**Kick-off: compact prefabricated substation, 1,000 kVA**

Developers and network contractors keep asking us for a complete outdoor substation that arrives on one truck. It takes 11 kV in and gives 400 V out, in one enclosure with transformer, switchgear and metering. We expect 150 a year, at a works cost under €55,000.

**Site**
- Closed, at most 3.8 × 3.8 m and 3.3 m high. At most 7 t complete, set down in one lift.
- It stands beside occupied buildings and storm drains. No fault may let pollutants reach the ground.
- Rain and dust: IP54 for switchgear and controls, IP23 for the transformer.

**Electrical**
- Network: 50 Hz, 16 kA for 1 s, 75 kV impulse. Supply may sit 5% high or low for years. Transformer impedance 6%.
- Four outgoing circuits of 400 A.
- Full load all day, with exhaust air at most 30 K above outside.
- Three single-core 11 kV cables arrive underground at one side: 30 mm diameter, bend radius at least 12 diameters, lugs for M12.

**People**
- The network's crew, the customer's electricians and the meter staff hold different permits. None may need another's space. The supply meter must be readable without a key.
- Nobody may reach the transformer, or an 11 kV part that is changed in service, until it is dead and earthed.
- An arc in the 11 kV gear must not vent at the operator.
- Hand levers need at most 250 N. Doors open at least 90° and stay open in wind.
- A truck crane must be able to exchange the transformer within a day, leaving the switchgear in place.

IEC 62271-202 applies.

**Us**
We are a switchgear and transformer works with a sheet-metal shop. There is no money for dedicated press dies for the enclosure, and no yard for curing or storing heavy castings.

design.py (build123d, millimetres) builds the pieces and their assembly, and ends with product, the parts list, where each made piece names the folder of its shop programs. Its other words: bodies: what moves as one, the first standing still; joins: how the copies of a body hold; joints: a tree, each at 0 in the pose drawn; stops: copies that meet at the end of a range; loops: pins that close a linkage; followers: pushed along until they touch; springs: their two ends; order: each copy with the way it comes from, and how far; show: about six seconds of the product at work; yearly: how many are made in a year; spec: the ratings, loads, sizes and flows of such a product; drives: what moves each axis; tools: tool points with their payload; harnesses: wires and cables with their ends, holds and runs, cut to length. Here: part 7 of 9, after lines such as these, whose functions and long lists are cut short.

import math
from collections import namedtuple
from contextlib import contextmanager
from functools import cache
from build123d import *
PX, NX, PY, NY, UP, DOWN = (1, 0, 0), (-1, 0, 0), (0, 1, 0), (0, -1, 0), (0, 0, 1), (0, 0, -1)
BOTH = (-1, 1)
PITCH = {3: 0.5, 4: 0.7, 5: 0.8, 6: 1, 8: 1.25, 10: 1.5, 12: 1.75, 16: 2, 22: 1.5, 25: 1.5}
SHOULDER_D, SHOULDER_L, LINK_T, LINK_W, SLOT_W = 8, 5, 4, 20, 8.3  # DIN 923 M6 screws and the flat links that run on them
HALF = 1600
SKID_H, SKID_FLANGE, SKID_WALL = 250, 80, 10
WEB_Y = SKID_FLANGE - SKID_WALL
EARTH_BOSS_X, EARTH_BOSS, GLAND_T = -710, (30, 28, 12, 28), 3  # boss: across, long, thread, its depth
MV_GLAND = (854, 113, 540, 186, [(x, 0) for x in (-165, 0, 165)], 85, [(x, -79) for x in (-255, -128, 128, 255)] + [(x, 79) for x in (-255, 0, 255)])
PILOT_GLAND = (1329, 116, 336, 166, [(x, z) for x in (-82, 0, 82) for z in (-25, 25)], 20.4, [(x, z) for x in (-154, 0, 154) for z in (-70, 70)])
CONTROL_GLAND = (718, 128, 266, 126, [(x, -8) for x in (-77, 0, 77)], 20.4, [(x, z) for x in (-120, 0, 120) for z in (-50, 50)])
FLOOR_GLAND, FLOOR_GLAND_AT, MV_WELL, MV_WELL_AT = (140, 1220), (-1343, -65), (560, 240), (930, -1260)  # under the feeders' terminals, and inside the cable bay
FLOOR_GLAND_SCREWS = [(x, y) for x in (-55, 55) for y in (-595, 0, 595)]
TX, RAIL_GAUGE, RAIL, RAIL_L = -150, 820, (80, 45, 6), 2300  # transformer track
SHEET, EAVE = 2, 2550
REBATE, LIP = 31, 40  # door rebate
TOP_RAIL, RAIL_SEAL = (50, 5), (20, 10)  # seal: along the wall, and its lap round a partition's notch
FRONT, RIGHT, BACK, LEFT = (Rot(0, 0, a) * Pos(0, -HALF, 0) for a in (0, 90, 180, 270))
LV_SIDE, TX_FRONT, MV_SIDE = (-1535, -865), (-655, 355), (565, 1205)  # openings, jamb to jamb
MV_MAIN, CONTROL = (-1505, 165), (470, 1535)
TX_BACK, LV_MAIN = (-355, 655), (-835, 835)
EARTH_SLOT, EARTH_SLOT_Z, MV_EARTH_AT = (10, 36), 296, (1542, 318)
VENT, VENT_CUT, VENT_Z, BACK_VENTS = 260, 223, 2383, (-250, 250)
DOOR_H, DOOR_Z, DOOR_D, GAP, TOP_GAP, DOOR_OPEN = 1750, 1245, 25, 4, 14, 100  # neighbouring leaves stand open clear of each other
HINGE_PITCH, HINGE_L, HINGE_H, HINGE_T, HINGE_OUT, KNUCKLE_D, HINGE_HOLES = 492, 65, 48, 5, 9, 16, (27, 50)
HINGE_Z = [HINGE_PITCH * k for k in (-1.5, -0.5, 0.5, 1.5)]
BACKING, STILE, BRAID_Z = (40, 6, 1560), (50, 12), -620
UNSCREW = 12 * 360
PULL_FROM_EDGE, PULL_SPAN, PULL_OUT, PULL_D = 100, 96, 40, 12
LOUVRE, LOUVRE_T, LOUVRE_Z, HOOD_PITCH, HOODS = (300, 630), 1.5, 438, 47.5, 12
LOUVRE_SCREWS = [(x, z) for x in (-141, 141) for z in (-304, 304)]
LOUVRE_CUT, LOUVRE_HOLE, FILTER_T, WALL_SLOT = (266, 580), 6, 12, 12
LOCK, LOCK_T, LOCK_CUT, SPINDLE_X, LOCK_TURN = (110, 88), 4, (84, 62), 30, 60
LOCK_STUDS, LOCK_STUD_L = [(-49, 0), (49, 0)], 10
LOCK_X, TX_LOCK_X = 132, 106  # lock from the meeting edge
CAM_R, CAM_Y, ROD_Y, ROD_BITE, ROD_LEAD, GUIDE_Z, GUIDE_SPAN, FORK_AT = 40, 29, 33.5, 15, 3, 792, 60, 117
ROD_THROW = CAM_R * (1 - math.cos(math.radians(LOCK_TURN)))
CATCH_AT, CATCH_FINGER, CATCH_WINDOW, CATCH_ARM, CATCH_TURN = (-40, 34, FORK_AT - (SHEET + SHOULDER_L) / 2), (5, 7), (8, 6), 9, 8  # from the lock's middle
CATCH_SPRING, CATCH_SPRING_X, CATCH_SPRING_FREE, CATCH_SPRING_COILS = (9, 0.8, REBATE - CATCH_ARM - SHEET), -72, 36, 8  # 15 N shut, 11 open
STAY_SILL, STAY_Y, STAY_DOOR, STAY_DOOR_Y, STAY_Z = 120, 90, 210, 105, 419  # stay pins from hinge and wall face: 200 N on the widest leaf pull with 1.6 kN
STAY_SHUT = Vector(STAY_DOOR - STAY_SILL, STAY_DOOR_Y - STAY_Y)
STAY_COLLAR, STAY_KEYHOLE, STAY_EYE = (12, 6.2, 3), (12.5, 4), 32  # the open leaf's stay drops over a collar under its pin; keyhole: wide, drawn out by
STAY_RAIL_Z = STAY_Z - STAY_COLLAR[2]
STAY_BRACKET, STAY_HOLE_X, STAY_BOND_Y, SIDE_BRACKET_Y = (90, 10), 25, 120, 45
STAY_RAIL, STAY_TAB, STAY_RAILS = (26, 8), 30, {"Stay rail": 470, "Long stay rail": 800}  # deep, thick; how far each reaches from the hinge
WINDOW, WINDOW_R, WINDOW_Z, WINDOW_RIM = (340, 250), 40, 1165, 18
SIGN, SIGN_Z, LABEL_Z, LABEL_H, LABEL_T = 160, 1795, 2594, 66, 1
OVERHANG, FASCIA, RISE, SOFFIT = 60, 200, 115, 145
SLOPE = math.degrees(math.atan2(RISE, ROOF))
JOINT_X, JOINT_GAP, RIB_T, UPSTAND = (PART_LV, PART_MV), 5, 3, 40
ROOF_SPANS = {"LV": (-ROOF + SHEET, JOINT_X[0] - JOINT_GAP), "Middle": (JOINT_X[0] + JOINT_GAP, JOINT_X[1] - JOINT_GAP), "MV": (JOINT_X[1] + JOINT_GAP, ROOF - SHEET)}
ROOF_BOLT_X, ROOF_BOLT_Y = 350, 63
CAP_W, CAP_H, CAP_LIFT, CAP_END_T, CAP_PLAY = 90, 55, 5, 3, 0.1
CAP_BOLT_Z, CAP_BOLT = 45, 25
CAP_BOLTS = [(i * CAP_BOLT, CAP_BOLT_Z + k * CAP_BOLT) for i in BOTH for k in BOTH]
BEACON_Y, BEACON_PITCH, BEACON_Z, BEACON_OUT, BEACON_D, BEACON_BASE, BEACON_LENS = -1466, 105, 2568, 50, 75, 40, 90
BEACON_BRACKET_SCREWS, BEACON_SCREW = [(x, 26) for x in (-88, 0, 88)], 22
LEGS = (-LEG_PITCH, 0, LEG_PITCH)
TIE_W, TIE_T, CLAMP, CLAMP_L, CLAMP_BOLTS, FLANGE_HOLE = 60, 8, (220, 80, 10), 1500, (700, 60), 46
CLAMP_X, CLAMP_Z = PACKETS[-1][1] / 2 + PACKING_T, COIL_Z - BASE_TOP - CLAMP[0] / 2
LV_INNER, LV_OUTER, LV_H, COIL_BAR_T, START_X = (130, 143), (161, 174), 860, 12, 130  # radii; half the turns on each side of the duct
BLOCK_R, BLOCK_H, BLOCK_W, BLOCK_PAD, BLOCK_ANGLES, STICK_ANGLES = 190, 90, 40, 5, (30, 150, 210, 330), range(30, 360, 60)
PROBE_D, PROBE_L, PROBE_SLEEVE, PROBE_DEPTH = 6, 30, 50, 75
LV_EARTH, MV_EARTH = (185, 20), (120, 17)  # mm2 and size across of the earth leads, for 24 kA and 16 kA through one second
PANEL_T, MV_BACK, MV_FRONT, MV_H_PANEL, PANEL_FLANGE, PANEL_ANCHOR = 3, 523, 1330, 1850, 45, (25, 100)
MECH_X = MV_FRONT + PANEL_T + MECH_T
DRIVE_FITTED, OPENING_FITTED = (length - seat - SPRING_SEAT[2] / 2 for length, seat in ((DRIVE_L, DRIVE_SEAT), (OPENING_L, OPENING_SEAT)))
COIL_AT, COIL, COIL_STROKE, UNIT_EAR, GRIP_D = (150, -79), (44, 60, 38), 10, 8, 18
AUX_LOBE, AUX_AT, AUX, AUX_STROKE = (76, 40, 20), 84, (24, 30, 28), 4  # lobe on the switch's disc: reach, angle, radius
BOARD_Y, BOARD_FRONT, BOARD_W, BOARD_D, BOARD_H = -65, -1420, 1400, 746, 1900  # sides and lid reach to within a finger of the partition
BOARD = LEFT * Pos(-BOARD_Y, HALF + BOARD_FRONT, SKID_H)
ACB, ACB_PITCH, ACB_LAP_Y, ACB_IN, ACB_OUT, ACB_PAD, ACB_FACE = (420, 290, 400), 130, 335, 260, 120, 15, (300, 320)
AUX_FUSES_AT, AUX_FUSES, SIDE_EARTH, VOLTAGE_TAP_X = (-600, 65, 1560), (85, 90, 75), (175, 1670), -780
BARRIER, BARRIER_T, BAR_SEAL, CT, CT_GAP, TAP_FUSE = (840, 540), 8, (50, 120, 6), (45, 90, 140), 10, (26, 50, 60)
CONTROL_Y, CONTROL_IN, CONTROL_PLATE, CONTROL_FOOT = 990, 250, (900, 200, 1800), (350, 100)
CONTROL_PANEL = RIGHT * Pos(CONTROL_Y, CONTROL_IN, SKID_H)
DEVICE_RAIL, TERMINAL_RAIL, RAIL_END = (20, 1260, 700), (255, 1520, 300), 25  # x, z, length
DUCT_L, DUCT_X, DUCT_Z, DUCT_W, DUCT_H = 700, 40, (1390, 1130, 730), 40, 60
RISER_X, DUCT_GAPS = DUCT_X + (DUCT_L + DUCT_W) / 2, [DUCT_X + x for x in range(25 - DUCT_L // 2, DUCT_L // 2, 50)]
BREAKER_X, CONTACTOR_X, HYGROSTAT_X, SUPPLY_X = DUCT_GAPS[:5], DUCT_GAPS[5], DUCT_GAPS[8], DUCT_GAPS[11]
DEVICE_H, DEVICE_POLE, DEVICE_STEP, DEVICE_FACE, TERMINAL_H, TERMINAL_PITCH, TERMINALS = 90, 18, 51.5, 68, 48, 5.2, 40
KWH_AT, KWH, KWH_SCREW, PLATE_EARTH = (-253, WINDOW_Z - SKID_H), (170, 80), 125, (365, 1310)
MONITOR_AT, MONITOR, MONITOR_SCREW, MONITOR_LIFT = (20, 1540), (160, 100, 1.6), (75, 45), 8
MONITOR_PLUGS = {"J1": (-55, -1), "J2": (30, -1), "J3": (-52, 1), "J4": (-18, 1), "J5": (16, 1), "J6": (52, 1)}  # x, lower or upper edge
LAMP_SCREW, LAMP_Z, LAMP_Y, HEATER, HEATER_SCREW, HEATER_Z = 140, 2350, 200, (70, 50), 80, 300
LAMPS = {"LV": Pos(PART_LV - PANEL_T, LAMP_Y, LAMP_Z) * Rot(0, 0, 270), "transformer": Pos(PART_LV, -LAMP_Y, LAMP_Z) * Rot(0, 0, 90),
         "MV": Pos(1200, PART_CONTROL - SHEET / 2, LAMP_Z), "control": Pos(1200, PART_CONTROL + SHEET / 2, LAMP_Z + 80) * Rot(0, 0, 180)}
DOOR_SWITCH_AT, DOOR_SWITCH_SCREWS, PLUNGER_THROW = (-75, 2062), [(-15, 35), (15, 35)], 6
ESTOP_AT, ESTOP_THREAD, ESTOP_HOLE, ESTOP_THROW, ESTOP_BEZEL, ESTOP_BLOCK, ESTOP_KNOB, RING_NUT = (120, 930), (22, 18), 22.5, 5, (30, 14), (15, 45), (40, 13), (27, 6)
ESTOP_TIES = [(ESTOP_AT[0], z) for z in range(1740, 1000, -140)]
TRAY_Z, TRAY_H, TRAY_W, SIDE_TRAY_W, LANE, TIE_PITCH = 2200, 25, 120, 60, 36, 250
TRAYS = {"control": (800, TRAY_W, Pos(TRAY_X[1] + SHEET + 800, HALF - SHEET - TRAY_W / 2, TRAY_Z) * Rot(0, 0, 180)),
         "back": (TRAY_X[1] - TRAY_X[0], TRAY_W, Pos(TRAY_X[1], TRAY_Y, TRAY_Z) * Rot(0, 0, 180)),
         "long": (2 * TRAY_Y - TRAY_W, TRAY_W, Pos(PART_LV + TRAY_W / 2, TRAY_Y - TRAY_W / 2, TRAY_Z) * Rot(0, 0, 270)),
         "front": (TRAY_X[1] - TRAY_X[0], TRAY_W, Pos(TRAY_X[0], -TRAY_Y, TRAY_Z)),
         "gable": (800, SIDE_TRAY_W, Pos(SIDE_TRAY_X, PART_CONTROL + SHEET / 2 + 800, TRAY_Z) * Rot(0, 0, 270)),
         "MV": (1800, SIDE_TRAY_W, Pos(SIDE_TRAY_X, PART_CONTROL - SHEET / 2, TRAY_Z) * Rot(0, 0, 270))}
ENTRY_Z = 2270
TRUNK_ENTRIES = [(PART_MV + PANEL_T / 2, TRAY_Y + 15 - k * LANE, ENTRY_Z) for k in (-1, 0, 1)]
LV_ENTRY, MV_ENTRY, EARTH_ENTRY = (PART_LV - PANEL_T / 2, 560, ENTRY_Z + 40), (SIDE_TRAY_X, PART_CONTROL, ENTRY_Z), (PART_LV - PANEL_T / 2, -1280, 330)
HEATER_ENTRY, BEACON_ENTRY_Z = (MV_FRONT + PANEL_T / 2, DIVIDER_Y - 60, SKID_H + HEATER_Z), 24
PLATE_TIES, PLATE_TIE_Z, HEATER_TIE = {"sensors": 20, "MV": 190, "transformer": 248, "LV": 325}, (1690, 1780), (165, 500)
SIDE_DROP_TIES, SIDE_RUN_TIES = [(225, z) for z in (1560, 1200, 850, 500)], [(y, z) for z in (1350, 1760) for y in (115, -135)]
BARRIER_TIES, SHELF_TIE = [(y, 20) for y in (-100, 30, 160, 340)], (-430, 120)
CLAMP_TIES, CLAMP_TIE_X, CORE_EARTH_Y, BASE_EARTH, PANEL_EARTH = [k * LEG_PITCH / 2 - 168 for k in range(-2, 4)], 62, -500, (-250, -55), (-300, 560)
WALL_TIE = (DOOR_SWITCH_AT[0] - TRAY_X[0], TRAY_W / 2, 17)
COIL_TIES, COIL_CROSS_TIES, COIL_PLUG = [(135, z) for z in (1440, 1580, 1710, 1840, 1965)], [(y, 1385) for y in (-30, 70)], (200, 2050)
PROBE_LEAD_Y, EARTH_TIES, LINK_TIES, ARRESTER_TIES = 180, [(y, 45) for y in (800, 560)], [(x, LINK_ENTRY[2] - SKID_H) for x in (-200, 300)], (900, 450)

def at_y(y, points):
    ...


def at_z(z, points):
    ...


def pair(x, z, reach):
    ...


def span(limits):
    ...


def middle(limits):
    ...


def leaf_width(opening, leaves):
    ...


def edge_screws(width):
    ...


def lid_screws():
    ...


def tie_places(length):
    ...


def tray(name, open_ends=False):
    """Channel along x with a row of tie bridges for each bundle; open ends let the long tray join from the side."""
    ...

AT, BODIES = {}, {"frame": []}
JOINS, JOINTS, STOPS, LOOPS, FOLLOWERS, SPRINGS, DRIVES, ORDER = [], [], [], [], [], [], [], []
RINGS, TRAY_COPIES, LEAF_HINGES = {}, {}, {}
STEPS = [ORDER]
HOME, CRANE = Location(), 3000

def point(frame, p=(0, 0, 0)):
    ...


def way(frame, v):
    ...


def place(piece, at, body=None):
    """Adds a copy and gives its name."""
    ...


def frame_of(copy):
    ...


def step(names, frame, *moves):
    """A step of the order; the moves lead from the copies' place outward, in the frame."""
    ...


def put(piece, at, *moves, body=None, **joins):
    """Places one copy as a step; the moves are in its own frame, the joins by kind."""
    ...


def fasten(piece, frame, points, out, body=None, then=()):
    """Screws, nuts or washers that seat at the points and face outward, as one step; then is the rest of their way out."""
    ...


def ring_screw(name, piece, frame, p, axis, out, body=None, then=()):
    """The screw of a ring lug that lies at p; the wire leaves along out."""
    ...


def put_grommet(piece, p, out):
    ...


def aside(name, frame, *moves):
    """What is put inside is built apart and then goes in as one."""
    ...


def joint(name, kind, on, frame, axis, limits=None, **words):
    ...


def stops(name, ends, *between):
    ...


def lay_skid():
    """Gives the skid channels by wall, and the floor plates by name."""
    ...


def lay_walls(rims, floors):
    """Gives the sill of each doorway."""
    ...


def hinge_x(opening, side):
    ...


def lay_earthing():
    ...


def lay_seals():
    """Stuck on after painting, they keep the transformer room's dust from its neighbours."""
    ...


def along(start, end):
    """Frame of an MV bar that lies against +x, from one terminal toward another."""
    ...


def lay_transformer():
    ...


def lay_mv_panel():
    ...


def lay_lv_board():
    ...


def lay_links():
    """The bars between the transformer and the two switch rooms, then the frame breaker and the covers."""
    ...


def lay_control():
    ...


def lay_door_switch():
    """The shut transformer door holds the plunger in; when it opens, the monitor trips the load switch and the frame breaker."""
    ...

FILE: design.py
def lay_roof():
    eaves = [wall * Pos(0, -OVERHANG, EAVE) for wall in (FRONT, RIGHT, BACK, LEFT)]
    sheets, gables = {}, {}
    for name, limits in ROOF_SPANS.items():
        with aside(f"{name} roof", HOME, (0, 0, 500)):
            for k, side, s in ((0, "front", 1), (2, "back", -1)):
                at = eaves[k] * Pos(s * middle(limits), 0, 0)
                sheet = sheets[name, k] = put("Middle roof sheet" if name == "Middle" else f"{name} {side} roof sheet", at, (0, -100, 0), weld=[sheets[name, 0]] if k else [])
                if (name, side) != ("Middle", "back"):  # there the cap ends bolt it to its neighbours, so that it lifts off for the transformer
                    put("Nut strip", at * Pos(0, OVERHANG + ROOF_BOLT_Y, SHEET), (0, 100, 0), weld=sheet)
                for x in (joint_x + side * CAP_BOLT for joint_x in JOINT_X for side in BOTH):
                    if limits[0] < x < limits[1]:
                        put("Nut plate", eaves[k] * Pos(s * x, SHEET, CAP_BOLT_Z) * Rot(-90, 0, 90), (0, 0, 200), weld=sheet)
            put("Rafter", Pos(middle(limits), 0, EAVE), (span(limits), 0, 0), weld=[sheets[name, 0], sheets[name, 2]])
            for end, x in zip(BOTH, limits):
                if abs(x) < HALF:
                    put("Roof rib", Pos(x + end * RIB_T / 2, 0, EAVE), (end * 100, 0, 0), weld=[sheets[name, 0], sheets[name, 2]])
                else:
                    for piece, k in (("Beacon gable" if end > 0 else "Left gable", 1 - end), ("Right gable", 1 + end)):
                        gables[end, k] = put(piece, eaves[2 - end], (0, -200, 0), weld=sheets[name, k])
    doorways = {"LV": [("lv", LEFT, 300)] * 2, "Middle": [("front", FRONT, 200)], "MV": [("mv", RIGHT, -400), ("control", RIGHT, 1300)]}
    for name, limits in ROOF_SPANS.items():  # the roof is bolted from inside, through an open door
        for x, y, (door, wall, along_wall) in ((i * ROOF_BOLT_X, k * (HALF - ROOF_BOLT_Y), doorway) for i in BOTH for k, doorway in zip(BOTH, doorways[name])):
            bolt, inside = Vector(middle(limits) + x, y, EAVE - TOP_RAIL[1]), Vector(*point(wall, (along_wall, 200 if name == "Middle" else 120, 0)))
            clear = Vector(0, -math.copysign(80, y), 0)
            across = inside - bolt - clear
            fasten("Lap bolt M10x20", HOME, [bolt], DOWN, then=[clear, (0, 0, -285), (across.X, across.Y, 0), (0, 0, -205), way(wall, (0, -400, 0))])
            STEPS[-1][-1]["aside"] = {copy: way(wall, (900, -900, 0)) for part in ("door", "lock", "upper rod", "lower rod") for copy in BODIES[f"{door} {part}"]}
    for x in JOINT_X:  # the halves of a cap are welded tight at the ridge, and it spans from eave to eave
        ends, halves = (eaves[0] * Pos(x, 0, 0), eaves[2] * Pos(-x, 0, 0)), []
        with aside(f"cap at {x}", HOME, (0, 0, 400)):
            for at in ends:
                halves.append(put("Roof cap", at * Pos(0, 0, FASCIA + CAP_H) * Rot(SLOPE, 0, 0), (0, -50, 0), weld=halves))
                put("Cap end", at, (0, -50, 0), weld=halves[-1])
        for at in ends:
            fasten("Cap bolt M10x20", at, at_y(-CAP_END_T, CAP_BOLTS), NY)
    at = eaves[1] * Pos(BEACON_Y, 0, BEACON_Z - EAVE)
    for p in at_y(SHEET / 2, pair(0, BEACON_ENTRY_Z, BEACON_PITCH / 2)):
        put_grommet("Beacon grommet", point(at, p), PX)
    put("Beacon bracket", at, (0, -100, 0))
    fasten("Tapping screw", at, at_y(-SHEET, BEACON_BRACKET_SCREWS), NY)
    for s in BOTH:
        foot = at * Pos(s * BEACON_PITCH / 2, -BEACON_OUT, 0)
        step([place("Beacon base", foot), place("Beacon lens", foot * Pos(0, 0, BEACON_BASE))], foot, (0, -100, 0))
        fasten("Screw M5x12", foot, [(k * BEACON_SCREW, 0, -SHEET) for k in BOTH], DOWN)
    for piece, k, x, on in (("Room label", 0, middle(LV_SIDE), sheets["LV", 0]), ("Long room label", 0, TX, sheets["Middle", 0]), ("Room label", 1, middle(MV_MAIN), gables[1, 0]), ("Room label", 1, middle(CONTROL), gables[1, 2])):
        put(piece, eaves[k] * Pos(x, 0, LABEL_Z - EAVE), (0, -20, 0), glue=on)


def lay_fans():
    for n, (wall, x) in enumerate([(FRONT, TX)] + [(BACK, x - TX) for x in BACK_VENTS], 1):
        at, body = wall * Pos(x, 0, VENT_Z), f"fan {n}"
        unit = [place("Fan case", at), place("Fan rotor", at, body)]
        step(unit, at, (0, -200, 0))
        JOINS.append([unit[0], "Front header-1" if wall is FRONT else "Louvred wall-1", "snap"])
        joint(body, "hinge", "frame", at * Pos(0, 90, 0), PY)
        DRIVES.append({"joint": body, "by": unit, "rated": 0.08, "peak": 0.12, "speed": 2600 * 6, "brake": False})


def lay_lock(name, door, leaf_name, at):
    """Guides, handle and cam; at is the middle of the lock case."""
    body, spindle = f"{name} lock", at * Pos(SPINDLE_X, 0, 0)
    for turn in (0, 180):
        put("Rod guide", spindle * Rot(0, turn, 0) * Pos(0, SHEET, GUIDE_Z), (0, 100, 0), body=door, weld=leaf_name)
    unit = [place("Lock case", at, door), place("Lock handle", spindle, body), place("Key barrel", spindle, body)]
    step(unit, at, (0, -100, 0))
    put("Rod bridge", at * Pos(0, SHEET, 0), (0, 100, 0), body=door)
    fasten("Nut M5", at, at_y(2 * SHEET, LOCK_STUDS), PY, door)
    put("Lock cam", spindle * Pos(0, CAM_Y, 0), (0, 50, 0), body=body)
    joint(body, "hinge", door, spindle, PY, [0, LOCK_TURN], holds_by=unit[:2])


def lay_rods(name, door, spindle):
    """Threaded into their guides once the leaf hangs."""
    body, rods, inward = f"{name} lock", [], [(0, 10 + (TRAY_W if name == "front" else SIDE_TRAY_W), 0)]
    for side, turn in (("upper", 0), ("lower", 180)):
        rod, pin = f"{name} {side} rod", spindle * Rot(0, turn, 0) * Pos(0, ROD_Y, CAM_R)
        rods.append(put("Lock rod", pin, (0, 0, -100), *inward, body=rod))
        if side == "lower":
            STEPS[-1][-1]["aside"] = {rods[0]: [0, 0, 60]}
        joint(rod, "slide", door, pin, DOWN, [0, ROD_THROW])
        LOOPS.append({"type": "slot", "between": [rod, body], "at": point(pin, (0, LINK_T / 2, 0)), "axis": way(pin, PY), "along": way(pin, PX)})
    pins = fasten("Shoulder screw", spindle, [(0, CAM_Y + LINK_T, s * CAM_R) for s in (1, -1)], PY, body, inward)
    fasten("Flange screw", spindle, [(0, CAM_Y + LINK_T, 0)], PY, body, inward)
    stops(body, [0, LOCK_TURN], pins[0], rods[0])
    return rods[0]


def lay_catch(door, lock, strip, rod):
    """Under the upper fork of the rod bridge, which backs its finger."""
    body, pivot, inward = "rod catch", lock * Pos(*CATCH_AT), (0, 10 + TRAY_W, 0)
    ends = [(CATCH_SPRING_X, SHEET + length, CATCH_AT[2]) for length in (0, CATCH_SPRING[2])]
    with aside(body, lock, (0, 0, -5), (9.3, 0, 0), (0, 2 * TRAY_W, 0)):
        catch = put("Rod catch", pivot, body=body)
        coil, = fasten("Catch spring", lock, ends[1:], NY, body)
    fasten("Shoulder screw", pivot, [(0, 0, SHOULDER_L / 2)], DOWN, door, [inward])
    fasten("Nut M6", pivot, [(0, 0, SHOULDER_L / 2 + SHEET)], UP, door, [inward])
    joint(body, "hinge", door, pivot, DOWN, [0, CATCH_TURN])
    FOLLOWERS.append({"joint": body, "between": [catch, strip, rod], "toward": 1})
    SPRINGS.append({"copy": coil, "from": [door, point(lock, ends[0])], "to": [body, point(lock, ends[1])]})


def lay_pull(at, body=None, t=SHEET):
    put("Pull handle", at, (0, -50, 0), body=body)
    fasten("Screw M5x12", at, [(0, t, s * PULL_SPAN / 2) for s in BOTH], PY, body)


def lay_louvres(at, body=None):
    for s in BOTH:
        vent = at * Pos(0, 0, s * LOUVRE_Z)
        put("Louvre", vent, (0, -50, 0), body=body)
        put("Air filter", vent * Pos(0, SHEET, 0), (0, 100, 0), body=body)
        fasten("Patch screw M5x12", vent, at_y(-LOUVRE_T, LOUVRE_SCREWS), NY, body)


def lay_wall_louvres():
    for x in BACK_VENTS:
        for s in BOTH:
            vent = BACK * Pos(middle(TX_BACK) + x, -FILTER_T, DOOR_Z + s * LOUVRE_Z)
            put("Wall filter", vent, (0, -50, 0))
            put("Louvre", vent, (0, -50, 0))
            fasten("Long tapping screw", vent, at_y(-LOUVRE_T, LOUVRE_SCREWS), NY)


def lay_doorway(name, wall, opening, sill, seal, leaves, lock=None, louvres=False, sign=False, window=False):
    """Seal, leaves, hinges and stays of one opening. A single leaf is screwed shut; of two, the right one locks and holds the left."""
    put(seal, wall * Pos(middle(opening), REBATE, DOOR_Z), (0, -100, 0), glue=sill)
    width = leaf_width(opening, len(leaves))
    for piece, s in zip(leaves, BOTH[-len(leaves):]):
        door = f"{name} door" if s > 0 else f"{name} second door"
        axis = wall * Pos(hinge_x(opening, s), 0, 0)
        at = axis * Pos(-s * (width + GAP) / 2, 0, DOOR_Z)
        stay = axis * Plane((-s * STAY_SILL, STAY_Y, STAY_Z), x_dir=(-s * STAY_SHUT.X, STAY_SHUT.Y, 0), z_dir=UP).location
        arm = place("Door stay", stay * Pos(0, 0, (SHOULDER_L - LINK_T) / 2), f"{door} stay")
        for copy in (arm, place("Shoulder screw", stay)):
            step([copy], axis, (0, 0, 20), (0, -200, 0))
        ring_screw(f"{door} sill", "Screw M6x12", axis, (-s * STAY_SILL, STAY_BOND_Y, STAY_Z), UP, PY, then=[(0, 30, 100)])
        LEAF_HINGES[door] = axis, s
        with aside(door, at, (0, -200, 0)):
            pan = put(piece, at, body=door)
            stile = put("Hinge stile", axis * Pos(-s * middle(HINGE_HOLES), SHEET, DOOR_Z), (0, 100, 0), body=door, weld=pan)
            rail = max((rail for rail, reach in STAY_RAILS.items() if reach < width), key=STAY_RAILS.get)
            put(rail, axis * Pos(0, 0, STAY_RAIL_Z - STAY_RAIL[1] / 2) * Rot(0, 90 + 90 * s, 0), (0, 100, 0), body=door, weld=[pan, stile])
            ring_screw(door, "Screw M6x12", axis, (-s * middle(HINGE_HOLES), SHEET + STILE[1], DOOR_Z + BRAID_Z), PY, (-s * 0.8, 0, -0.6), door)
            if s < 0:
                strip = put("Meeting strip", at * Pos(width / 2, 0, 0), (0, 100, 0), body=door, weld=pan)
                put("Meeting seal", at * Pos(width / 2, REBATE, 0), (0, -100, 0), body=door, glue=strip)
            elif lock:
                lay_lock(name, door, pan, at * Pos(lock - width / 2, 0, 0))
            else:
                lay_pull(at * Pos(PULL_FROM_EDGE - width / 2, 0, 0), door)
            if louvres:
                lay_louvres(at, door)
            if sign and s > 0:
                put("Danger sign", at * Pos(0, 0, SIGN_Z - DOOR_Z), (0, -20, 0), body=door, glue=pan)
            if window and s < 0:
                pane = at * Pos(0, 0, WINDOW_Z - DOOR_Z)
                put("Window gasket", pane, (0, -50, 0), body=door)
                put("Window pane", pane, (0, -50, 0), body=door)
                put("Window label", pane * Pos(0, 0, WINDOW[1] / 2 + 26), (0, -20, 0), body=door, glue=pan)
        for z in HINGE_Z:
            pin = axis * Pos(0, -HINGE_OUT, DOOR_Z + z) * Rot(0, 90 + 90 * s, 0)
            step([place("Hinge frame wing", pin), place("Hinge door wing", pin, door)], wall, (0, -50, 0))
        for side, body in ((s, None), (-s, door)):
            fasten("Patch screw M6x16", axis, [(side * x, -HINGE_T, DOOR_Z + z) for x in HINGE_HOLES for z in HINGE_Z], NY, body)
        if lock and s > 0:
            rod = lay_rods(name, door, at * Pos(lock - width / 2 + SPINDLE_X, 0, 0))
            if louvres:
                lay_catch(door, at * Pos(lock - width / 2, 0, 0), strip, rod)
        runner = axis * Pos(-s * STAY_DOOR, STAY_DOOR_Y, STAY_Z)
        collar = put("Stay collar", runner * Pos(0, 0, -STAY_COLLAR[2]), (0, 40, 0), (0, 0, 25), (s * 10, -30, 0), body=door)
        peg = put("Shoulder screw", runner, (0, 0, 20), (s * 10, 10, 0), body=door)
        stops(door, [DOOR_OPEN], peg, arm)
        after = {f"{name} lock": LOCK_TURN, **({f"{name} door": DOOR_OPEN} if s < 0 else {})} if lock else {}
        for n, p in enumerate([] if lock else at_y(0, edge_screws(width)), 1):
            screw, hole = f"{name} screw {n}", at * Pos(*p) * Rot(90, 0, 0)
            put("Edge screw", hole, (0, 0, 50), body=screw)
            joint(screw, "screw", "frame", hole, UP, [0, UNSCREW], pitch=PITCH[5], comes_out=True)
            after[screw] = UNSCREW
        joint(door, "hinge", "frame", axis * Pos(0, -HINGE_OUT, DOOR_Z + HINGE_Z[0]), (0, 0, s), [0, DOOR_OPEN], after=after, holds_by=[arm, collar])
        joint(f"{door} stay", "hinge", "frame", stay, (0, 0, s))
        LOOPS.append({"type": "slot", "between": [f"{door} stay", door], "at": point(runner, (0, 0, SHOULDER_L / 2)), "axis": UP, "along": way(stay, PX)})


def lay_station():
    sills = lay_walls(*lay_skid())
    lay_seals()
    lay_earthing()
    for wall, gland, piece in ((FRONT, MV_GLAND, "MV gland plate"), (FRONT, PILOT_GLAND, "Pilot gland plate"), (RIGHT, CONTROL_GLAND, "Control gland plate")):
        at = wall * Pos(gland[0], WEB_Y, gland[1])
        put(piece, at, (0, -100, 0))
        fasten("Screw M6x12", at, at_y(-GLAND_T, gland[-1]), NY)
    at = Pos(*FLOOR_GLAND_AT, SKID_H)
    put("Floor gland plate", at, (0, 0, CRANE))
    fasten("Screw M6x12", at, at_z(GLAND_T, FLOOR_GLAND_SCREWS), UP)
    lay_mv_panel()
    lay_transformer()
    lay_lv_board()
    lay_links()
    lay_control()
    put("Board lid", BOARD * Pos(0, 0, BOARD_H), (0, 0, 40), (0, -80, 0), (0, 0, 600))  # once the board is wired
    fasten("Tapping screw", BOARD, at_y(-SHEET, lid_screws()), NY)
    lay_fans()
    lay_door_switch()
    lay_doorway("lv side", FRONT, LV_SIDE, sills["lv side"], "LV side seal", ["LV side door"])
    lay_doorway("mv side", FRONT, MV_SIDE, sills["mv side"], "MV side seal", ["MV side door"], sign=True)
    lay_doorway("front", FRONT, TX_FRONT, sills["front"], "Louvred door seal", ["Louvred door", "Louvred lock door"], TX_LOCK_X, louvres=True)
    for name, wall, opening in (("mv", RIGHT, MV_MAIN), ("lv", LEFT, LV_MAIN)):
        lay_doorway(name, wall, opening, sills[name], "Wide door seal", ["Wide door", "Wide lock door"], LOCK_X, sign=True)
    lay_doorway("control", RIGHT, CONTROL, sills["control"], "Control door seal", ["Window door", "Control lock door"], LOCK_X, sign=True, window=True)
    lay_roof()
    lay_wall_louvres()
    for piece, s in (("Small earth label", -1), ("Earth label", 1)):
        put(piece, FRONT * Pos(TX + s * (RAIL_GAUGE / 2 + 46), 0, EARTH_SLOT_Z + 4), (0, -20, 0), glue=sills["front"])


lay_station()


# ======================================================================== wiring
HARNESSES = []
Cable = namedtuple("Cable", "kind d amps nets")
PHASES, CURRENTS = ("L1", "L2", "L3", "N"), ("I1", "I2", "I3", "I0")
HEATER_CABLE, LAMP_CABLE = Cable("3x1.5 cable", 7.1, 0.5, ("HEAT L", "HEAT N", "PE")), Cable("2x0.75 cable", 5.6, 0.1, ("LAMP L", "LAMP N"))
FAN_CABLE, TRIP_CABLE = Cable("3x0.75 cable", 5.7, 0.3, ("FAN L", "FAN N", "PE")), Cable("2x0.75 cable", 5.6, 0.2, ("TRIP", "GND"))
# The cables of each room, in the order of their terminals on the control plate
FIELD = {"MV": {"MV heater": HEATER_CABLE, "MV lamp": LAMP_CABLE, "control lamp": LAMP_CABLE, "alarm beacon": TRIP_CABLE._replace(nets=("ALARM", "GND")), "trip beacon": TRIP_CABLE,
                "MV trip": TRIP_CABLE._replace(amps=0.8)},
         "transformer": {"fan 1": FAN_CABLE, "fan 2": FAN_CABLE, "fan 3": FAN_CABLE, "transformer lamp": LAMP_CABLE},
         "LV": {"LV lamp": LAMP_CABLE, "LV heater": HEATER_CABLE, "shunt trip": TRIP_CABLE._replace(amps=1.2), "currents": Cable("4x2.5 cable", 9.6, 5, CURRENTS),
                "supply": Cable("5x2.5 cable", 10.6, 3, (*PHASES, "PE"))}}
COLOURS = {"PE": "green-yellow", "N": "blue", "I0": "blue", "L2": "black", "I2": "black", "L3": "grey", "I3": "grey", "GND": "white"}  # else brown
STEM = {"ring": 11, "ferrule": 5, "screw": 2, "Mini-Fit": 11}  # stiff length of an end
HEAVY_LUGS = {**dict.fromkeys(("base", "bar from base", "PE bar", "bar from board"), LV_EARTH[0]), "blade": MV_EARTH[0]}  # tubular compression lugs 185-10 and 120-10
WIRE_Y, FINGER_STEP, TRAY_BEND = -30, 18, 100  # wires before the plate, a breakout beside its gap in the duct, radius in a tray's corner


def bundle_radius(*cables):
    return math.hypot(*(cable.d for cable in cables)) * (0.6 if len(cables) > 1 else 0.5) + 0.2


def colour(net):
    return COLOURS.get(net.split()[-1], "brown")


def led(frame, *points):
    return [point(frame, p) for p in points]


def rounded(corners, radius):
    """Points of a way whose corners are bent to the radius, or as widely as their legs allow."""
    line = [corners[0]]
    for k, (before, corner, after) in enumerate(zip(corners, corners[1:], corners[2:]), 3):
        a, b = corner - before, after - corner
        if (turn := math.radians(a.get_angle(b))) > 0.02:
            reach = min(radius * math.tan(turn / 2), (corner - line[-1]).length, b.length / (1 if k == len(corners) else 2))
            inward = (b.normalized() - a.normalized()).normalized()
            line += [corner - a.normalized() * reach, corner + inward * reach * math.tan(turn / 4), corner + b.normalized() * reach]
    return [p for p, q in zip(line, [*line[1:], corners[-1]]) if (q - p).length > 1] + corners[-1:]

class Harness:
    """Ends and holds by name; each free length follows from the corners that the run is led round."""

    def __init__(self, name, after, radius, **words):
        self.ends, self.holds, self.runs, self.wires, self.cables = {}, {}, [], [], []
        self.radius, self.words, self.spots, self.nets = radius, words, {}, {}
        HARNESSES.append({"name": name, "after": after, "ends": self.ends, "holds": self.holds, "runs": self.runs, "wires": self.wires, "cables": self.cables})

    def add_end(self, name, nets, end):
        self.ends[name], self.nets[name] = end, nets
        self.spots[name] = Vector(end["at"]) + Vector(end["out"]) * STEM.get(end["by"].split()[0], 0)
        return name

    def end(self, name, nets, on, by, p, out, row=PX, pitch=TERMINAL_PITCH):
        """p, out and row are in the frame of the copy."""
        at = frame_of(on)
        pins = {"row": way(at, row), "pitch": pitch} if by in STEM else {}
        return self.add_end(name, nets, {"on": on, "by": by, "at": point(at, p), "out": way(at, out), **pins})

    def ring(self, name, net="PE"):
        return self.add_end(name, (net,), {**RINGS[name], **({"mm2": HEAVY_LUGS[name]} if name in HEAVY_LUGS else {})})

    def plug(self, ref, nets, **words):
        x, edge = MONITOR_PLUGS[ref]
        self.ends[ref], self.nets[ref] = {"board": "Monitor board-1", "ref": ref, **words}, nets
        self.spots[ref] = Vector(point(AT["Monitor board"][0], (x, edge * (MONITOR[1] / 2 + 10), 6)))
        return ref

    def fork(self, name, frame, p, along, **words):
        self.holds[name], self.spots[name] = {**words, "at": point(frame, p), "along": way(frame, along)}, Vector(point(frame, p))
        return name

    def tie(self, name, on, p, along):
        return self.fork(name, frame_of(on), p, along, tie=on)

    def tray_ties(self, tray, lane, numbers, *cables):
        places = tie_places(TRAYS[tray][0])
        return [self.tie(f"{tray} tray {n}", TRAY_COPIES[tray], (places[n - 1], lane * LANE, SHEET + bundle_radius(*cables)), PX) for n in numbers]

    def run(self, start, *via, radius=None, **words):
        laid, corners = [start], [self.spots[start]]
        for item in via:
            corners.append(self.spots[item] if isinstance(item, str) else Vector(item))
            if isinstance(item, str):
                line = rounded(corners, radius or self.radius)
                guides = [p for p in line if min((p - line[0]).length, (p - line[-1]).length) > 12]
                laid += [math.ceil(1.004 * sum((b - a).length for a, b in zip(line, line[1:]))), *([round(v, 1) for v in p] for p in guides), item]
                corners = corners[-1:]
        self.runs.append({"via": laid, **self.words, **words})

    def wire(self, size, amps, *chain, pin=1):
        """From each end to the next, a wire for every net that they share; at the first end from this pin on."""
        for a, b in zip(chain, chain[1:]):
            for n, net in enumerate(self.nets[b], 1):
                if net in self.nets[a]:
                    self.wires.append([net, f"{a}.{self.nets[a].index(net, pin - 1) + 1}", f"{b}.{n}", f"{size} mm2 flex {colour(net)}", 0 if net == "PE" else amps])

    def cable(self, cable, a, b):
        cores = [[net, str(n), str(n), colour(net), 0 if net == "PE" else cable.amps] for n, net in enumerate(cable.nets, 1)]
        self.cables.append({"kind": cable.kind, "d": cable.d, "from": a, "to": b, "cores": cores})


def terminal_places():
    """Middle of each cable's terminals along the row."""
    places, x = {}, -TERMINALS * TERMINAL_PITCH / 2
    for name, cable in (item for cables in FIELD.values() for item in cables.items()):
        places[name] = x + len(cable.nets) * TERMINAL_PITCH / 2
        x += len(cable.nets) * TERMINAL_PITCH
    return places


def tie_to_plate(h, bundle, *cables):
    h.run(*(h.tie(name, "Control plate-1", (PLATE_TIES[bundle], -bundle_radius(*cables), z), UP) for name, z in zip(("plate", "plate top"), PLATE_TIE_Z)))


def room_harness(room, after, radius):
    """The cables of a room, from the upper side of their terminals to the tie above them."""
    h = Harness(f"Cables of the {room} room", after, radius)
    tie_to_plate(h, room, *FIELD[room].values())
    for name, cable in FIELD[room].items():
        h.run(h.end(f"X {name}", cable.nets, "Terminal row-1", "ferrule", (terminal_places()[name], WIRE_Y, TERMINAL_H / 2), UP), "plate")
        h.cable(cable, f"X {name}", name)
    return h


def lamp_end(h, room, side):
    return h.end(f"{room} lamp", LAMP_CABLE.nets, f"Room lamp-{list(LAMPS).index(room) + 1}", "screw", (side * (LAMP_SCREW - 12), -25, 0), (side, 0, 0), UP)


def heater_end(h, name, n):
    return h.end(name, HEATER_CABLE.nets, f"Heater-{n}", "screw", (HEATER_SCREW - 12, -25, 0), PX, UP)


def lead_to_back_tray(h, lane, *cables):
    """From the control plate over its tray, and through the partition to the first tie behind the transformer."""
    ties, (first,) = h.tray_ties("control", lane, (1, 2, 3), *cables), h.tray_ties("back", lane, [1], *cables)
    start, near, far, entry = h.spots["plate top"], h.spots[ties[-1]], h.spots[first], Vector(TRUNK_ENTRIES[lane + 1])
    x, ahead = start.X + LANE * (2 - lane), Vector(-35, 0, 0)
    h.run("plate top", start + Vector(0, 0, 60), (x, start.Y, near.Z), (x, near.Y, near.Z), *ties, near + ahead, entry - ahead, entry + ahead, far - ahead, first, radius=120, cover="ties")


def tray_corner(h, cross_tie, long_tie):
    return h.spots[long_tie].X, h.spots[cross_tie].Y, h.spots[long_tie].Z


def wire_control_panel():
    """Single wires in the ducts; wires that go on from a terminal share a twin ferrule."""
    h, at = Harness("Control panel wiring", "Terminal row-1", 15, dressed=True), CONTROL_PANEL
    drops = [{}, {}, {}]  # the ends above and below each duct, by their gap

    def drop(duct, gap, end):
        drops[duct].setdefault(gap, []).append(end)

    links = Harness("Breaker links", "Terminal row-1", 20, dressed=True)
    for k, nets in enumerate((("L1", "N"), ("Q1 L", "Q1 N"), ("Q2 L", "Q2 N"), LAMP_CABLE.nets, ("Q4 L", "Q4 N"))):
        on = f"Miniature breaker-{len(BREAKER_X) - k}" if k else "Main switch-1"
        drop(0, BREAKER_X[k], h.end(f"Q{k} top", nets, on, "ferrule", (0, WIRE_Y, DEVICE_H / 2), UP, pitch=18))
        links.end(f"Q{k}", ("AUX L", "AUX N"), on, "ferrule", (0, WIRE_Y, -DEVICE_H / 2), DOWN, pitch=18)
        if k:
            links.run(f"Q{k - 1}", *(links.spots[f"Q{n}"] - Vector(0, 0, 40) for n in (k - 1, k)), f"Q{k}")
    links.wire(1.5, 3, *links.ends)
    for name, on, x, top, bottom in (("contactor", "Fan contactor-1", CONTACTOR_X, ("Q1 L", "Q1 N", "FAN", "GND"), FAN_CABLE.nets[:2]),
                                     ("hygrostat", "Hygrostat-1", HYGROSTAT_X, ("Q2 L", "Q2 N"), HEATER_CABLE.nets), ("24 V", "Power supply-1", SUPPLY_X, ("24V_IN", "GND"), ("Q4 L", "Q4 N"))):
        drop(0, x, h.end(f"{name} top", top, on, "ferrule", (0, WIRE_Y, DEVICE_H / 2), UP, pitch=8))
        drop(1, x, h.end(f"{name} bottom", bottom, on, "ferrule", (0, WIRE_Y, -DEVICE_H / 2), DOWN, pitch=8))
    drop(0, DUCT_GAPS[5], h.plug("J1", ("24V_IN", "GND")))
    drop(0, DUCT_GAPS[7], h.plug("J2", ("FAN", "GND", "ALARM", "GND", "TRIP", "GND", "TRIP", "GND")))
    for name, cable in (item for cables in FIELD.values() for item in cables.items()):
        x = terminal_places()[name]
        drop(0, min(DUCT_GAPS, key=lambda gap: abs(TERMINAL_RAIL[0] + x - gap)), h.end(name, cable.nets, "Terminal row-1", "ferrule", (x, WIRE_Y, -TERMINAL_H / 2), DOWN))
    drop(0, PLATE_EARTH[0], h.ring("plate"))
    for gap, name, nets in zip(DUCT_GAPS, ("meter volts", "meter amps"), (PHASES, CURRENTS)):
        drop(2, gap, h.end(name, nets, "Energy meter-1", "ferrule", (KWH_SCREW - 12, WIRE_Y, gap - KWH_AT[0]), PX, UP, 7))
    x, z = HEATER_TIE
    drop(2, x, h.tie("heater tie", "Control plate-1", (x, -bundle_radius(HEATER_CABLE), z), UP))
    h.run(heater_end(h, "heater", 3), point(at, (x, -25, HEATER_Z)), "heater tie", radius=70, cover="sleeve")

    riser = h.fork("riser", at, (RISER_X, WIRE_Y, DUCT_Z[1] + 50), UP)
    for duct, (gaps, z) in enumerate(zip(drops, DUCT_Z)):
        trunk = []
        for gap, ends in sorted(gaps.items()):
            reach = 2 * FINGER_STEP if "heater tie" in ends else FINGER_STEP
            ways = [led(at, (gap, WIRE_Y, z + math.copysign(2 * reach, h.spots[end].Z - SKID_H - z)), (gap, WIRE_Y, z)) for end in ends]
            if trunk:
                trunk.append(h.fork(f"duct {duct + 1} gap {DUCT_GAPS.index(gap) + 1}", at, (gap + reach, WIRE_Y, z), PX))
                for end, corners in zip(ends, ways):
                    h.run(end, *corners, trunk[-1], radius=reach)
            else:
                trunk = [ends[0], *ways[0]]
        h.run(*trunk, point(at, (RISER_X, WIRE_Y, z)), riser, radius=30, **{"in": f"Wiring duct-{duct + 1}"})

    h.wire(2.5, 3, "supply", "Q0 top")
    for chain in (("Q1 top", "contactor top"), ("contactor bottom", "fan 1", "fan 2", "fan 3", "plate")):
        h.wire(1, 0.9, *chain)
    for chain in (("Q2 top", "hygrostat top"), ("hygrostat bottom", "MV heater", "LV heater", "supply")):
        h.wire(1, 1.5, *chain)
    h.wire(1, 0.5, "hygrostat bottom", "heater")
    h.wire(1, 0.4, "Q3 top", "MV lamp", "control lamp", "transformer lamp", "LV lamp")
    h.wire(1, 0.4, "Q4 top", "24 V bottom")
    h.wire(2.5, 0, "supply", "plate")
    h.wire(1.5, 0.1, "supply", "meter volts")
    h.wire(2.5, 5, "currents", "meter amps")
    h.wire(0.75, 2.8, "24 V top", "J1")
    for pin, end, amps in ((1, "contactor top", 0.1), (3, "alarm beacon", 0.2), (5, "trip beacon", 1), (7, "shunt trip", 1.2)):
        h.wire(0.75, amps, "J2", end, pin=pin)
    h.wire(0.75, 0.8, "trip beacon", "MV trip")


def wire_metering():
    """Fused voltage taps and current transformers on the LV links, to the fuse switch and the panel meter."""
    h, r = Harness("Metering wiring", "Frame breaker-1", 30, dressed=True), (3.5, 5, 6, 6.5)
    ties = [h.tie(f"barrier {k + 1}", "Busbar barrier-1", (-BARRIER_T - r[k], y, z), PY) for k, (y, z) in enumerate(BARRIER_TIES)]
    side = [h.tie(f"side {k + 1}", "Metering side-1", (SHEET + size, y, z), PY) for k, ((y, z), size) in enumerate(zip(SIDE_RUN_TIES[2:], (6.5, 4.5)))]
    for k, tie in enumerate(ties[:3]):
        ct = h.end(f"CT {3 - k}", (CURRENTS[2 - k], "I0"), f"Current transformer-{k + 1}", "ferrule", (-25, 0, CT[2] / 2), UP, PY, 20)
        h.run(ct, (*tuple(h.spots[ct])[:2], h.spots[tie].Z), tie)
    taps = [h.end(net, (f"BAR {net}",), f"Tap fuse-{n}", "ferrule", (0, 12, TAP_FUSE[2] / 2), UP) for n, net in enumerate(PHASES[2::-1], 1)]
    for net, tie in zip((*taps, h.ring("N", "N")), ties):
        tap, to = h.spots[net], h.spots[tie]
        h.run(net, (tap.X, tap.Y, to.Z), (to.X - 50, to.Y - 80, to.Z), (to.X, to.Y - 50, to.Z), tie)
    last, inside = h.spots[ties[-1]], h.spots[side[0]]
    h.run(*ties, (last.X, inside.Y - 150, last.Z), (inside.X + 130, inside.Y - 80, inside.Z), inside + Vector(50, 0, 0), *side, radius=60)
    fuses = h.end("fuses", ("BAR L1", "BAR L2", "BAR L3", "N", "PE"), "Auxiliary fuse switch-1", "ferrule", (12 - AUX_FUSES[0], -40, 0), NX, UP, 15)
    meter = h.end("meter", CURRENTS, "Panel meter-1", "ferrule", (0, 30, -60), DOWN, pitch=8)
    h.run(side[1], (h.spots[fuses].X, inside.Y, inside.Z), (*tuple(h.spots[fuses])[:2], inside.Z), fuses)
    h.run(side[0], (h.spots[h.ring("board side")].X, inside.Y, inside.Z), "board side")
    turn = h.spots[side[1]] - Vector(60, 0, 0)
    h.run(side[1], turn, (turn.X, h.spots[meter].Y, turn.Z), (turn.X, *tuple(h.spots[meter])[1:]), meter, radius=50, dressed=False, cover="spiral")
    for net in (*PHASES, "board side"):
        h.wire(2.5, 3, net, fuses)
    h.wires += [[net, f"CT {n}.1", f"meter.{n}", f"2.5 mm2 flex {colour(net)}", 5] for n, net in enumerate(CURRENTS[:3], 1)]
    returns = ["CT 3.2", "CT 2.2", "CT 1.2", "meter.4"]  # looped from one to the next, and earthed at the first
    h.wires += [["I0", a, b, "2.5 mm2 flex blue", 5] for a, b in zip(returns, returns[1:])]
    h.wires.append(["I0>PE", returns[0], "fuses.5", "2.5 mm2 flex green-yellow", 0])


def fuse_switch_end(h, name, cable, depth):
    return h.end(name, cable.nets, "Auxiliary fuse switch-1", "ferrule", (AUX_FUSES[0] - 12, depth, 7.5 * (len(cable.nets) - 5)), PX, UP, 15)


def wire_meter_volts():
    h, cable = Harness("Voltage lead of the panel meter", "Panel meter-1", 40), Cable("4x1.5 cable", 8, 0.1, PHASES)
    start, end = h.spots[fuse_switch_end(h, "fuses", cable, -15)], h.spots[h.end("meter", PHASES, "Panel meter-1", "ferrule", (0, 0, -60), DOWN, pitch=8)]
    h.run("fuses", start - Vector(0, 0, 90), end + Vector(10, -50, -90), end + Vector(100, -50, -80), end + Vector(100, 0, 0), "meter")
    h.cable(cable, "fuses", "meter")


def wire_lv_room():
    h, cables = room_harness("LV", "Earth grommet-1", 60), FIELD["LV"]
    trunk, board = cables.values(), [cable for name, cable in cables.items() if name != "LV lamp"]
    lead_to_back_tray(h, -1, *trunk)
    back, long = h.tray_ties("back", -1, range(1, 5), *trunk), h.tray_ties("long", -1, (1, 2), *trunk)
    entry = Pos(*LV_ENTRY)
    h.run(*back, tray_corner(h, back[-1], long[0]), *long, radius=TRAY_BEND + LANE, cover="ties")
    h.run(long[-1], h.spots[long[-1]] - Vector(0, 80, 0), *led(entry, (90, 140, 0), (90, 0, 0)), h.fork("entry", entry, (-8, 0, 0), PX), cover="ties")
    lamp = h.spots[lamp_end(h, "LV", -1)]
    h.run("entry", point(entry, (-60, 0, 0)), lamp + Vector(0, 60, 0), "LV lamp", radius=35)

    def side_tie(name, p, along, *held):
        return h.tie(name, "Metering side-1", (SHEET + bundle_radius(*held), *p), along)

    drops = [side_tie(f"drop {k + 1}", p, UP, *([HEATER_CABLE] if k else board)) for k, p in enumerate(SIDE_DROP_TIES)]
    rear, front = (side_tie(name, p, PY, cables["shunt trip"], cables["currents"], cables["supply"]) for name, p in zip(("rear", "front"), SIDE_RUN_TIES))
    top, lane, heater = h.spots[drops[0]], h.spots[front], h.spots[heater_end(h, "LV heater", 2)]
    h.run("entry", *led(entry, (-68, 0, 0), (-68, 0, -240)), (top.X, LV_ENTRY[1], top.Z + 170), top + Vector(0, 0, 60), drops[0], cover="ties")
    h.run(*drops, (top.X, heater.Y, heater.Z), "LV heater")
    h.run(drops[0], (top.X, top.Y, lane.Z), rear, front)
    end = h.spots[fuse_switch_end(h, "supply", cables["supply"], -42)]
    h.run(front, lane - Vector(90, 0, 0), (end.X, end.Y, lane.Z), "supply")
    end = h.spots[h.end("currents", CURRENTS, "Panel meter-1", "ferrule", (0, -30, -60), DOWN, pitch=8)]
    h.run(front, lane - Vector(75, 0, 0), (lane.X - 75, end.Y, end.Z), "currents", radius=45)
    shelf = h.spots[h.tie("shelf", "Breaker shelf-1", (*SHELF_TIE, bundle_radius(TRIP_CABLE)), PX)]
    end = h.spots[h.end("shunt trip", TRIP_CABLE.nets, "Frame breaker-1", "ferrule", (-ACB[0] / 2, SHELF_TIE[1], ACB[2] / 2), NX, PY)]
    h.run(front, (shelf.X, lane.Y, lane.Z - 30), shelf + Vector(0, 180, 0), "shelf", shelf - Vector(0, 120, 0), (shelf.X, shelf.Y - 120, end.Z), "shunt trip")


def wire_transformer_room():
    h, rest = room_harness("transformer", "Door switch-1", 50), (FAN_CABLE, LAMP_CABLE)
    lead_to_back_tray(h, 0, *FIELD["transformer"].values())
    back = ["back tray 1", *h.tray_ties("back", 0, (2, 3), FAN_CABLE, *rest), *h.tray_ties("back", 0, [4], *rest)]
    long, (front,) = h.tray_ties("long", 0, range(1, 6), *rest) + h.tray_ties("long", 0, range(6, 12), FAN_CABLE), h.tray_ties("front", 0, [1], FAN_CABLE)
    h.run(*back, tray_corner(h, back[-1], long[0]), *long, tray_corner(h, front, long[-1]), front, radius=TRAY_BEND)
    for n, tie in enumerate((front, back[0], back[2]), 1):
        fan = f"Fan case-{n}"
        y, z = 110 + bundle_radius(FAN_CABLE), h.spots[tie].Z - VENT_Z
        h.run(tie, point(frame_of(fan), (0, y, z + 10)), h.tie(f"strut {n}", fan, (0, y, -90), UP), h.end(f"fan {n}", FAN_CABLE.nets, fan, "lead", (0, 112.5, -30), DOWN))
    lamp = h.spots[lamp_end(h, "transformer", 1)]
    h.run(long[4], h.spots[long[4]] - Vector(0, 60, 0), lamp + Vector(0, 70, 0), "transformer lamp")


def wire_stop_loop(h, cable):
    """Over the plate's upper edge and down its back to the stop button, whose contacts lie in series with the door switch."""
    onward, over = cable._replace(nets=("LOOP A", "LOOP B")), SKID_H + CONTROL_PLATE[2] + 45
    ties = [h.tie(f"stop {k + 1}", "Control plate-1", p, UP) for k, p in enumerate(at_y(SHEET + bundle_radius(cable, onward), ESTOP_TIES))]
    h.run("plate top", *((h.spots[tie].X, h.spots[tie].Y, over) for tie in ("plate top", ties[0])), *ties)
    for name, nets, z in (("stop in", cable.nets, -ESTOP_THREAD[1] - 8), ("stop out", onward.nets, 7 - ESTOP_BLOCK[1])):
        end = h.spots[h.end(name, nets, "Stop button-1", "ferrule", (0, ESTOP_BLOCK[0] / 2, z), PY)]
        h.run(ties[-1], h.spots[ties[-1]] - Vector(0, 0, 25), end + Vector(0, 0, 25), name)
    h.cable(onward, "stop out", h.end("door switch", onward.nets, "Door switch-1", "lead", (0, 40, 0), PY))


def wire_sensors():
    """The probes' leads leave the coils under the upper clamp and gather on its flange; their screw plugs go on last."""
    h = Harness("Sensor cables", "Door switch-1", 40)
    probes, door = [Cable("3x0.25 screened PTFE cable", 3.6, 0.01, (f"PT{n}_A", f"PT{n}_B", "GND")) for n in (1, 2, 3)], Cable("2x0.5 cable", 5, 0.01, ("DOOR", "GND"))
    tie_to_plate(h, "sensors", *probes, door)
    for n, (cable, end) in enumerate(zip((*probes, door), ("probe 1", "probe 2", "probe 3", "stop in")), 3):
        h.run(h.plug(f"J{n}", cable.nets, fitted_in_place=True), h.spots[f"J{n}"] + Vector(0, 0, 30), h.spots["plate"] - Vector(0, 0, 30), "plate")
        h.cable(cable, f"J{n}", end)
    lead_to_back_tray(h, 1, *probes, door)
    back, front = h.tray_ties("back", 1, range(1, 5), *probes, door), h.tray_ties("front", 1, (1, 2), door)
    long = h.tray_ties("long", 1, (1, 2), *probes, door) + h.tray_ties("long", 1, range(3, 12), door)
    wire_stop_loop(h, door)
    h.run(*back, tray_corner(h, back[-1], long[0]), *long[:2], radius=TRAY_BEND - LANE, cover="ties")
    h.run(*long[1:], tray_corner(h, front[0], long[-1]), *front, radius=TRAY_BEND - LANE)
    leave, wall = h.spots[front[1]], h.spots[h.tie("tray wall", TRAY_COPIES["front"], Vector(WALL_TIE) + Vector(0, bundle_radius(door), 0), UP)]
    h.run(front[1], leave + Vector(40, 0, 0), wall + Vector(-50, -35, 55), wall + Vector(0, 0, 55), "tray wall", (wall.X, wall.Y, DOOR_SWITCH_AT[1]), "door switch", radius=30)
    clamp = "Upper yoke clamp-2"
    ties = [h.tie(f"clamp {k + 1}", clamp, (CLAMP_TIE_X + 10, y, CLAMP[0] / 2 + bundle_radius(*probes[:k // 2 + 1])), PY) for k, y in enumerate(CLAMP_TIES[::-1])]
    for n, (cable, tie, leg) in enumerate(zip(probes, ties[::2], LEGS), 1):
        tip, top = h.spots[h.end(f"probe {n}", cable.nets, f"Temperature probe-{n}", "lead", (0, 0, PROBE_L + PROBE_SLEEVE), UP)], h.spots[tie]
        edge = h.spots[h.fork(f"edge {n}", frame_of(clamp), (CLAMP_TIE_X, PROBE_LEAD_Y - leg, LV_H / 2 + BLOCK_H - CLAMP_Z - bundle_radius(cable)), PX, tie="Thrust plate-2")]
        h.run(f"probe {n}", (tip.X, tip.Y, edge.Z - 45), edge + Vector(45, 0, -3), f"edge {n}", edge - Vector(65, 0, 0), (edge.X - 65, edge.Y, top.Z + 10), top + Vector(0, -35, 3), tie)
    last, lane = h.spots[ties[-1]], h.spots[long[1]]
    h.run(*ties, last + Vector(0, 130, 0), (lane.X + 90, last.Y + 130, ENTRY_Z), (lane.X, lane.Y - 130, ENTRY_Z), lane - Vector(0, 50, 0), long[1])


def coil_plug(out, **words):
    return {"on": "Switch bay front-1", "by": "Mini-Fit 1x2", "at": [MV_FRONT + 2 * PANEL_T, *COIL_PLUG], "out": out, "row": UP, **words}


def wire_trip_coil():
    """Laid before the cover goes on; a plug above it joins the room's cables. The auxiliary switch cuts the coil off once the load switch has opened."""
    h, cable = Harness("Trip coil lead", "Auxiliary switch-1", 30, cover="sleeve"), FIELD["MV"]["MV trip"]
    x = MECH_X + bundle_radius(cable)
    ties = [h.fork(f"plate {k + 1}", HOME, (x, *p), UP if p in COIL_TIES else PY, tie="Mechanism plate-1") for k, p in enumerate(COIL_CROSS_TIES + COIL_TIES)]
    (y, _), (_, z) = COIL_TIES[0], COIL_CROSS_TIES[0]
    coil = h.spots[h.end("coil", ("COIL", "GND"), "Trip coil-1", "lead", (COIL[0] / 2, COIL[1] - 6, 6), PX)]
    h.run("coil", (x, coil.Y - 35, z), *ties[:2], (x, y, z), *ties[2:], (x, y, COIL_PLUG[1]), h.add_end("plug", cable.nets, coil_plug(NY)))
    for net, s, tie in (("TRIP", -1, ties[4]), ("COIL", 1, ties[3])):
        end = h.end(f"contact {net}", (net,), "Auxiliary switch-1", "lead", (s * AUX[0] / 4, AUX[1], 6), PY)
        h.run(end, (x, y, h.spots[end].Z + 12), tie, radius=15)
    h.wire(0.75, cable.amps, "contact TRIP", "plug", "coil", "contact COIL")
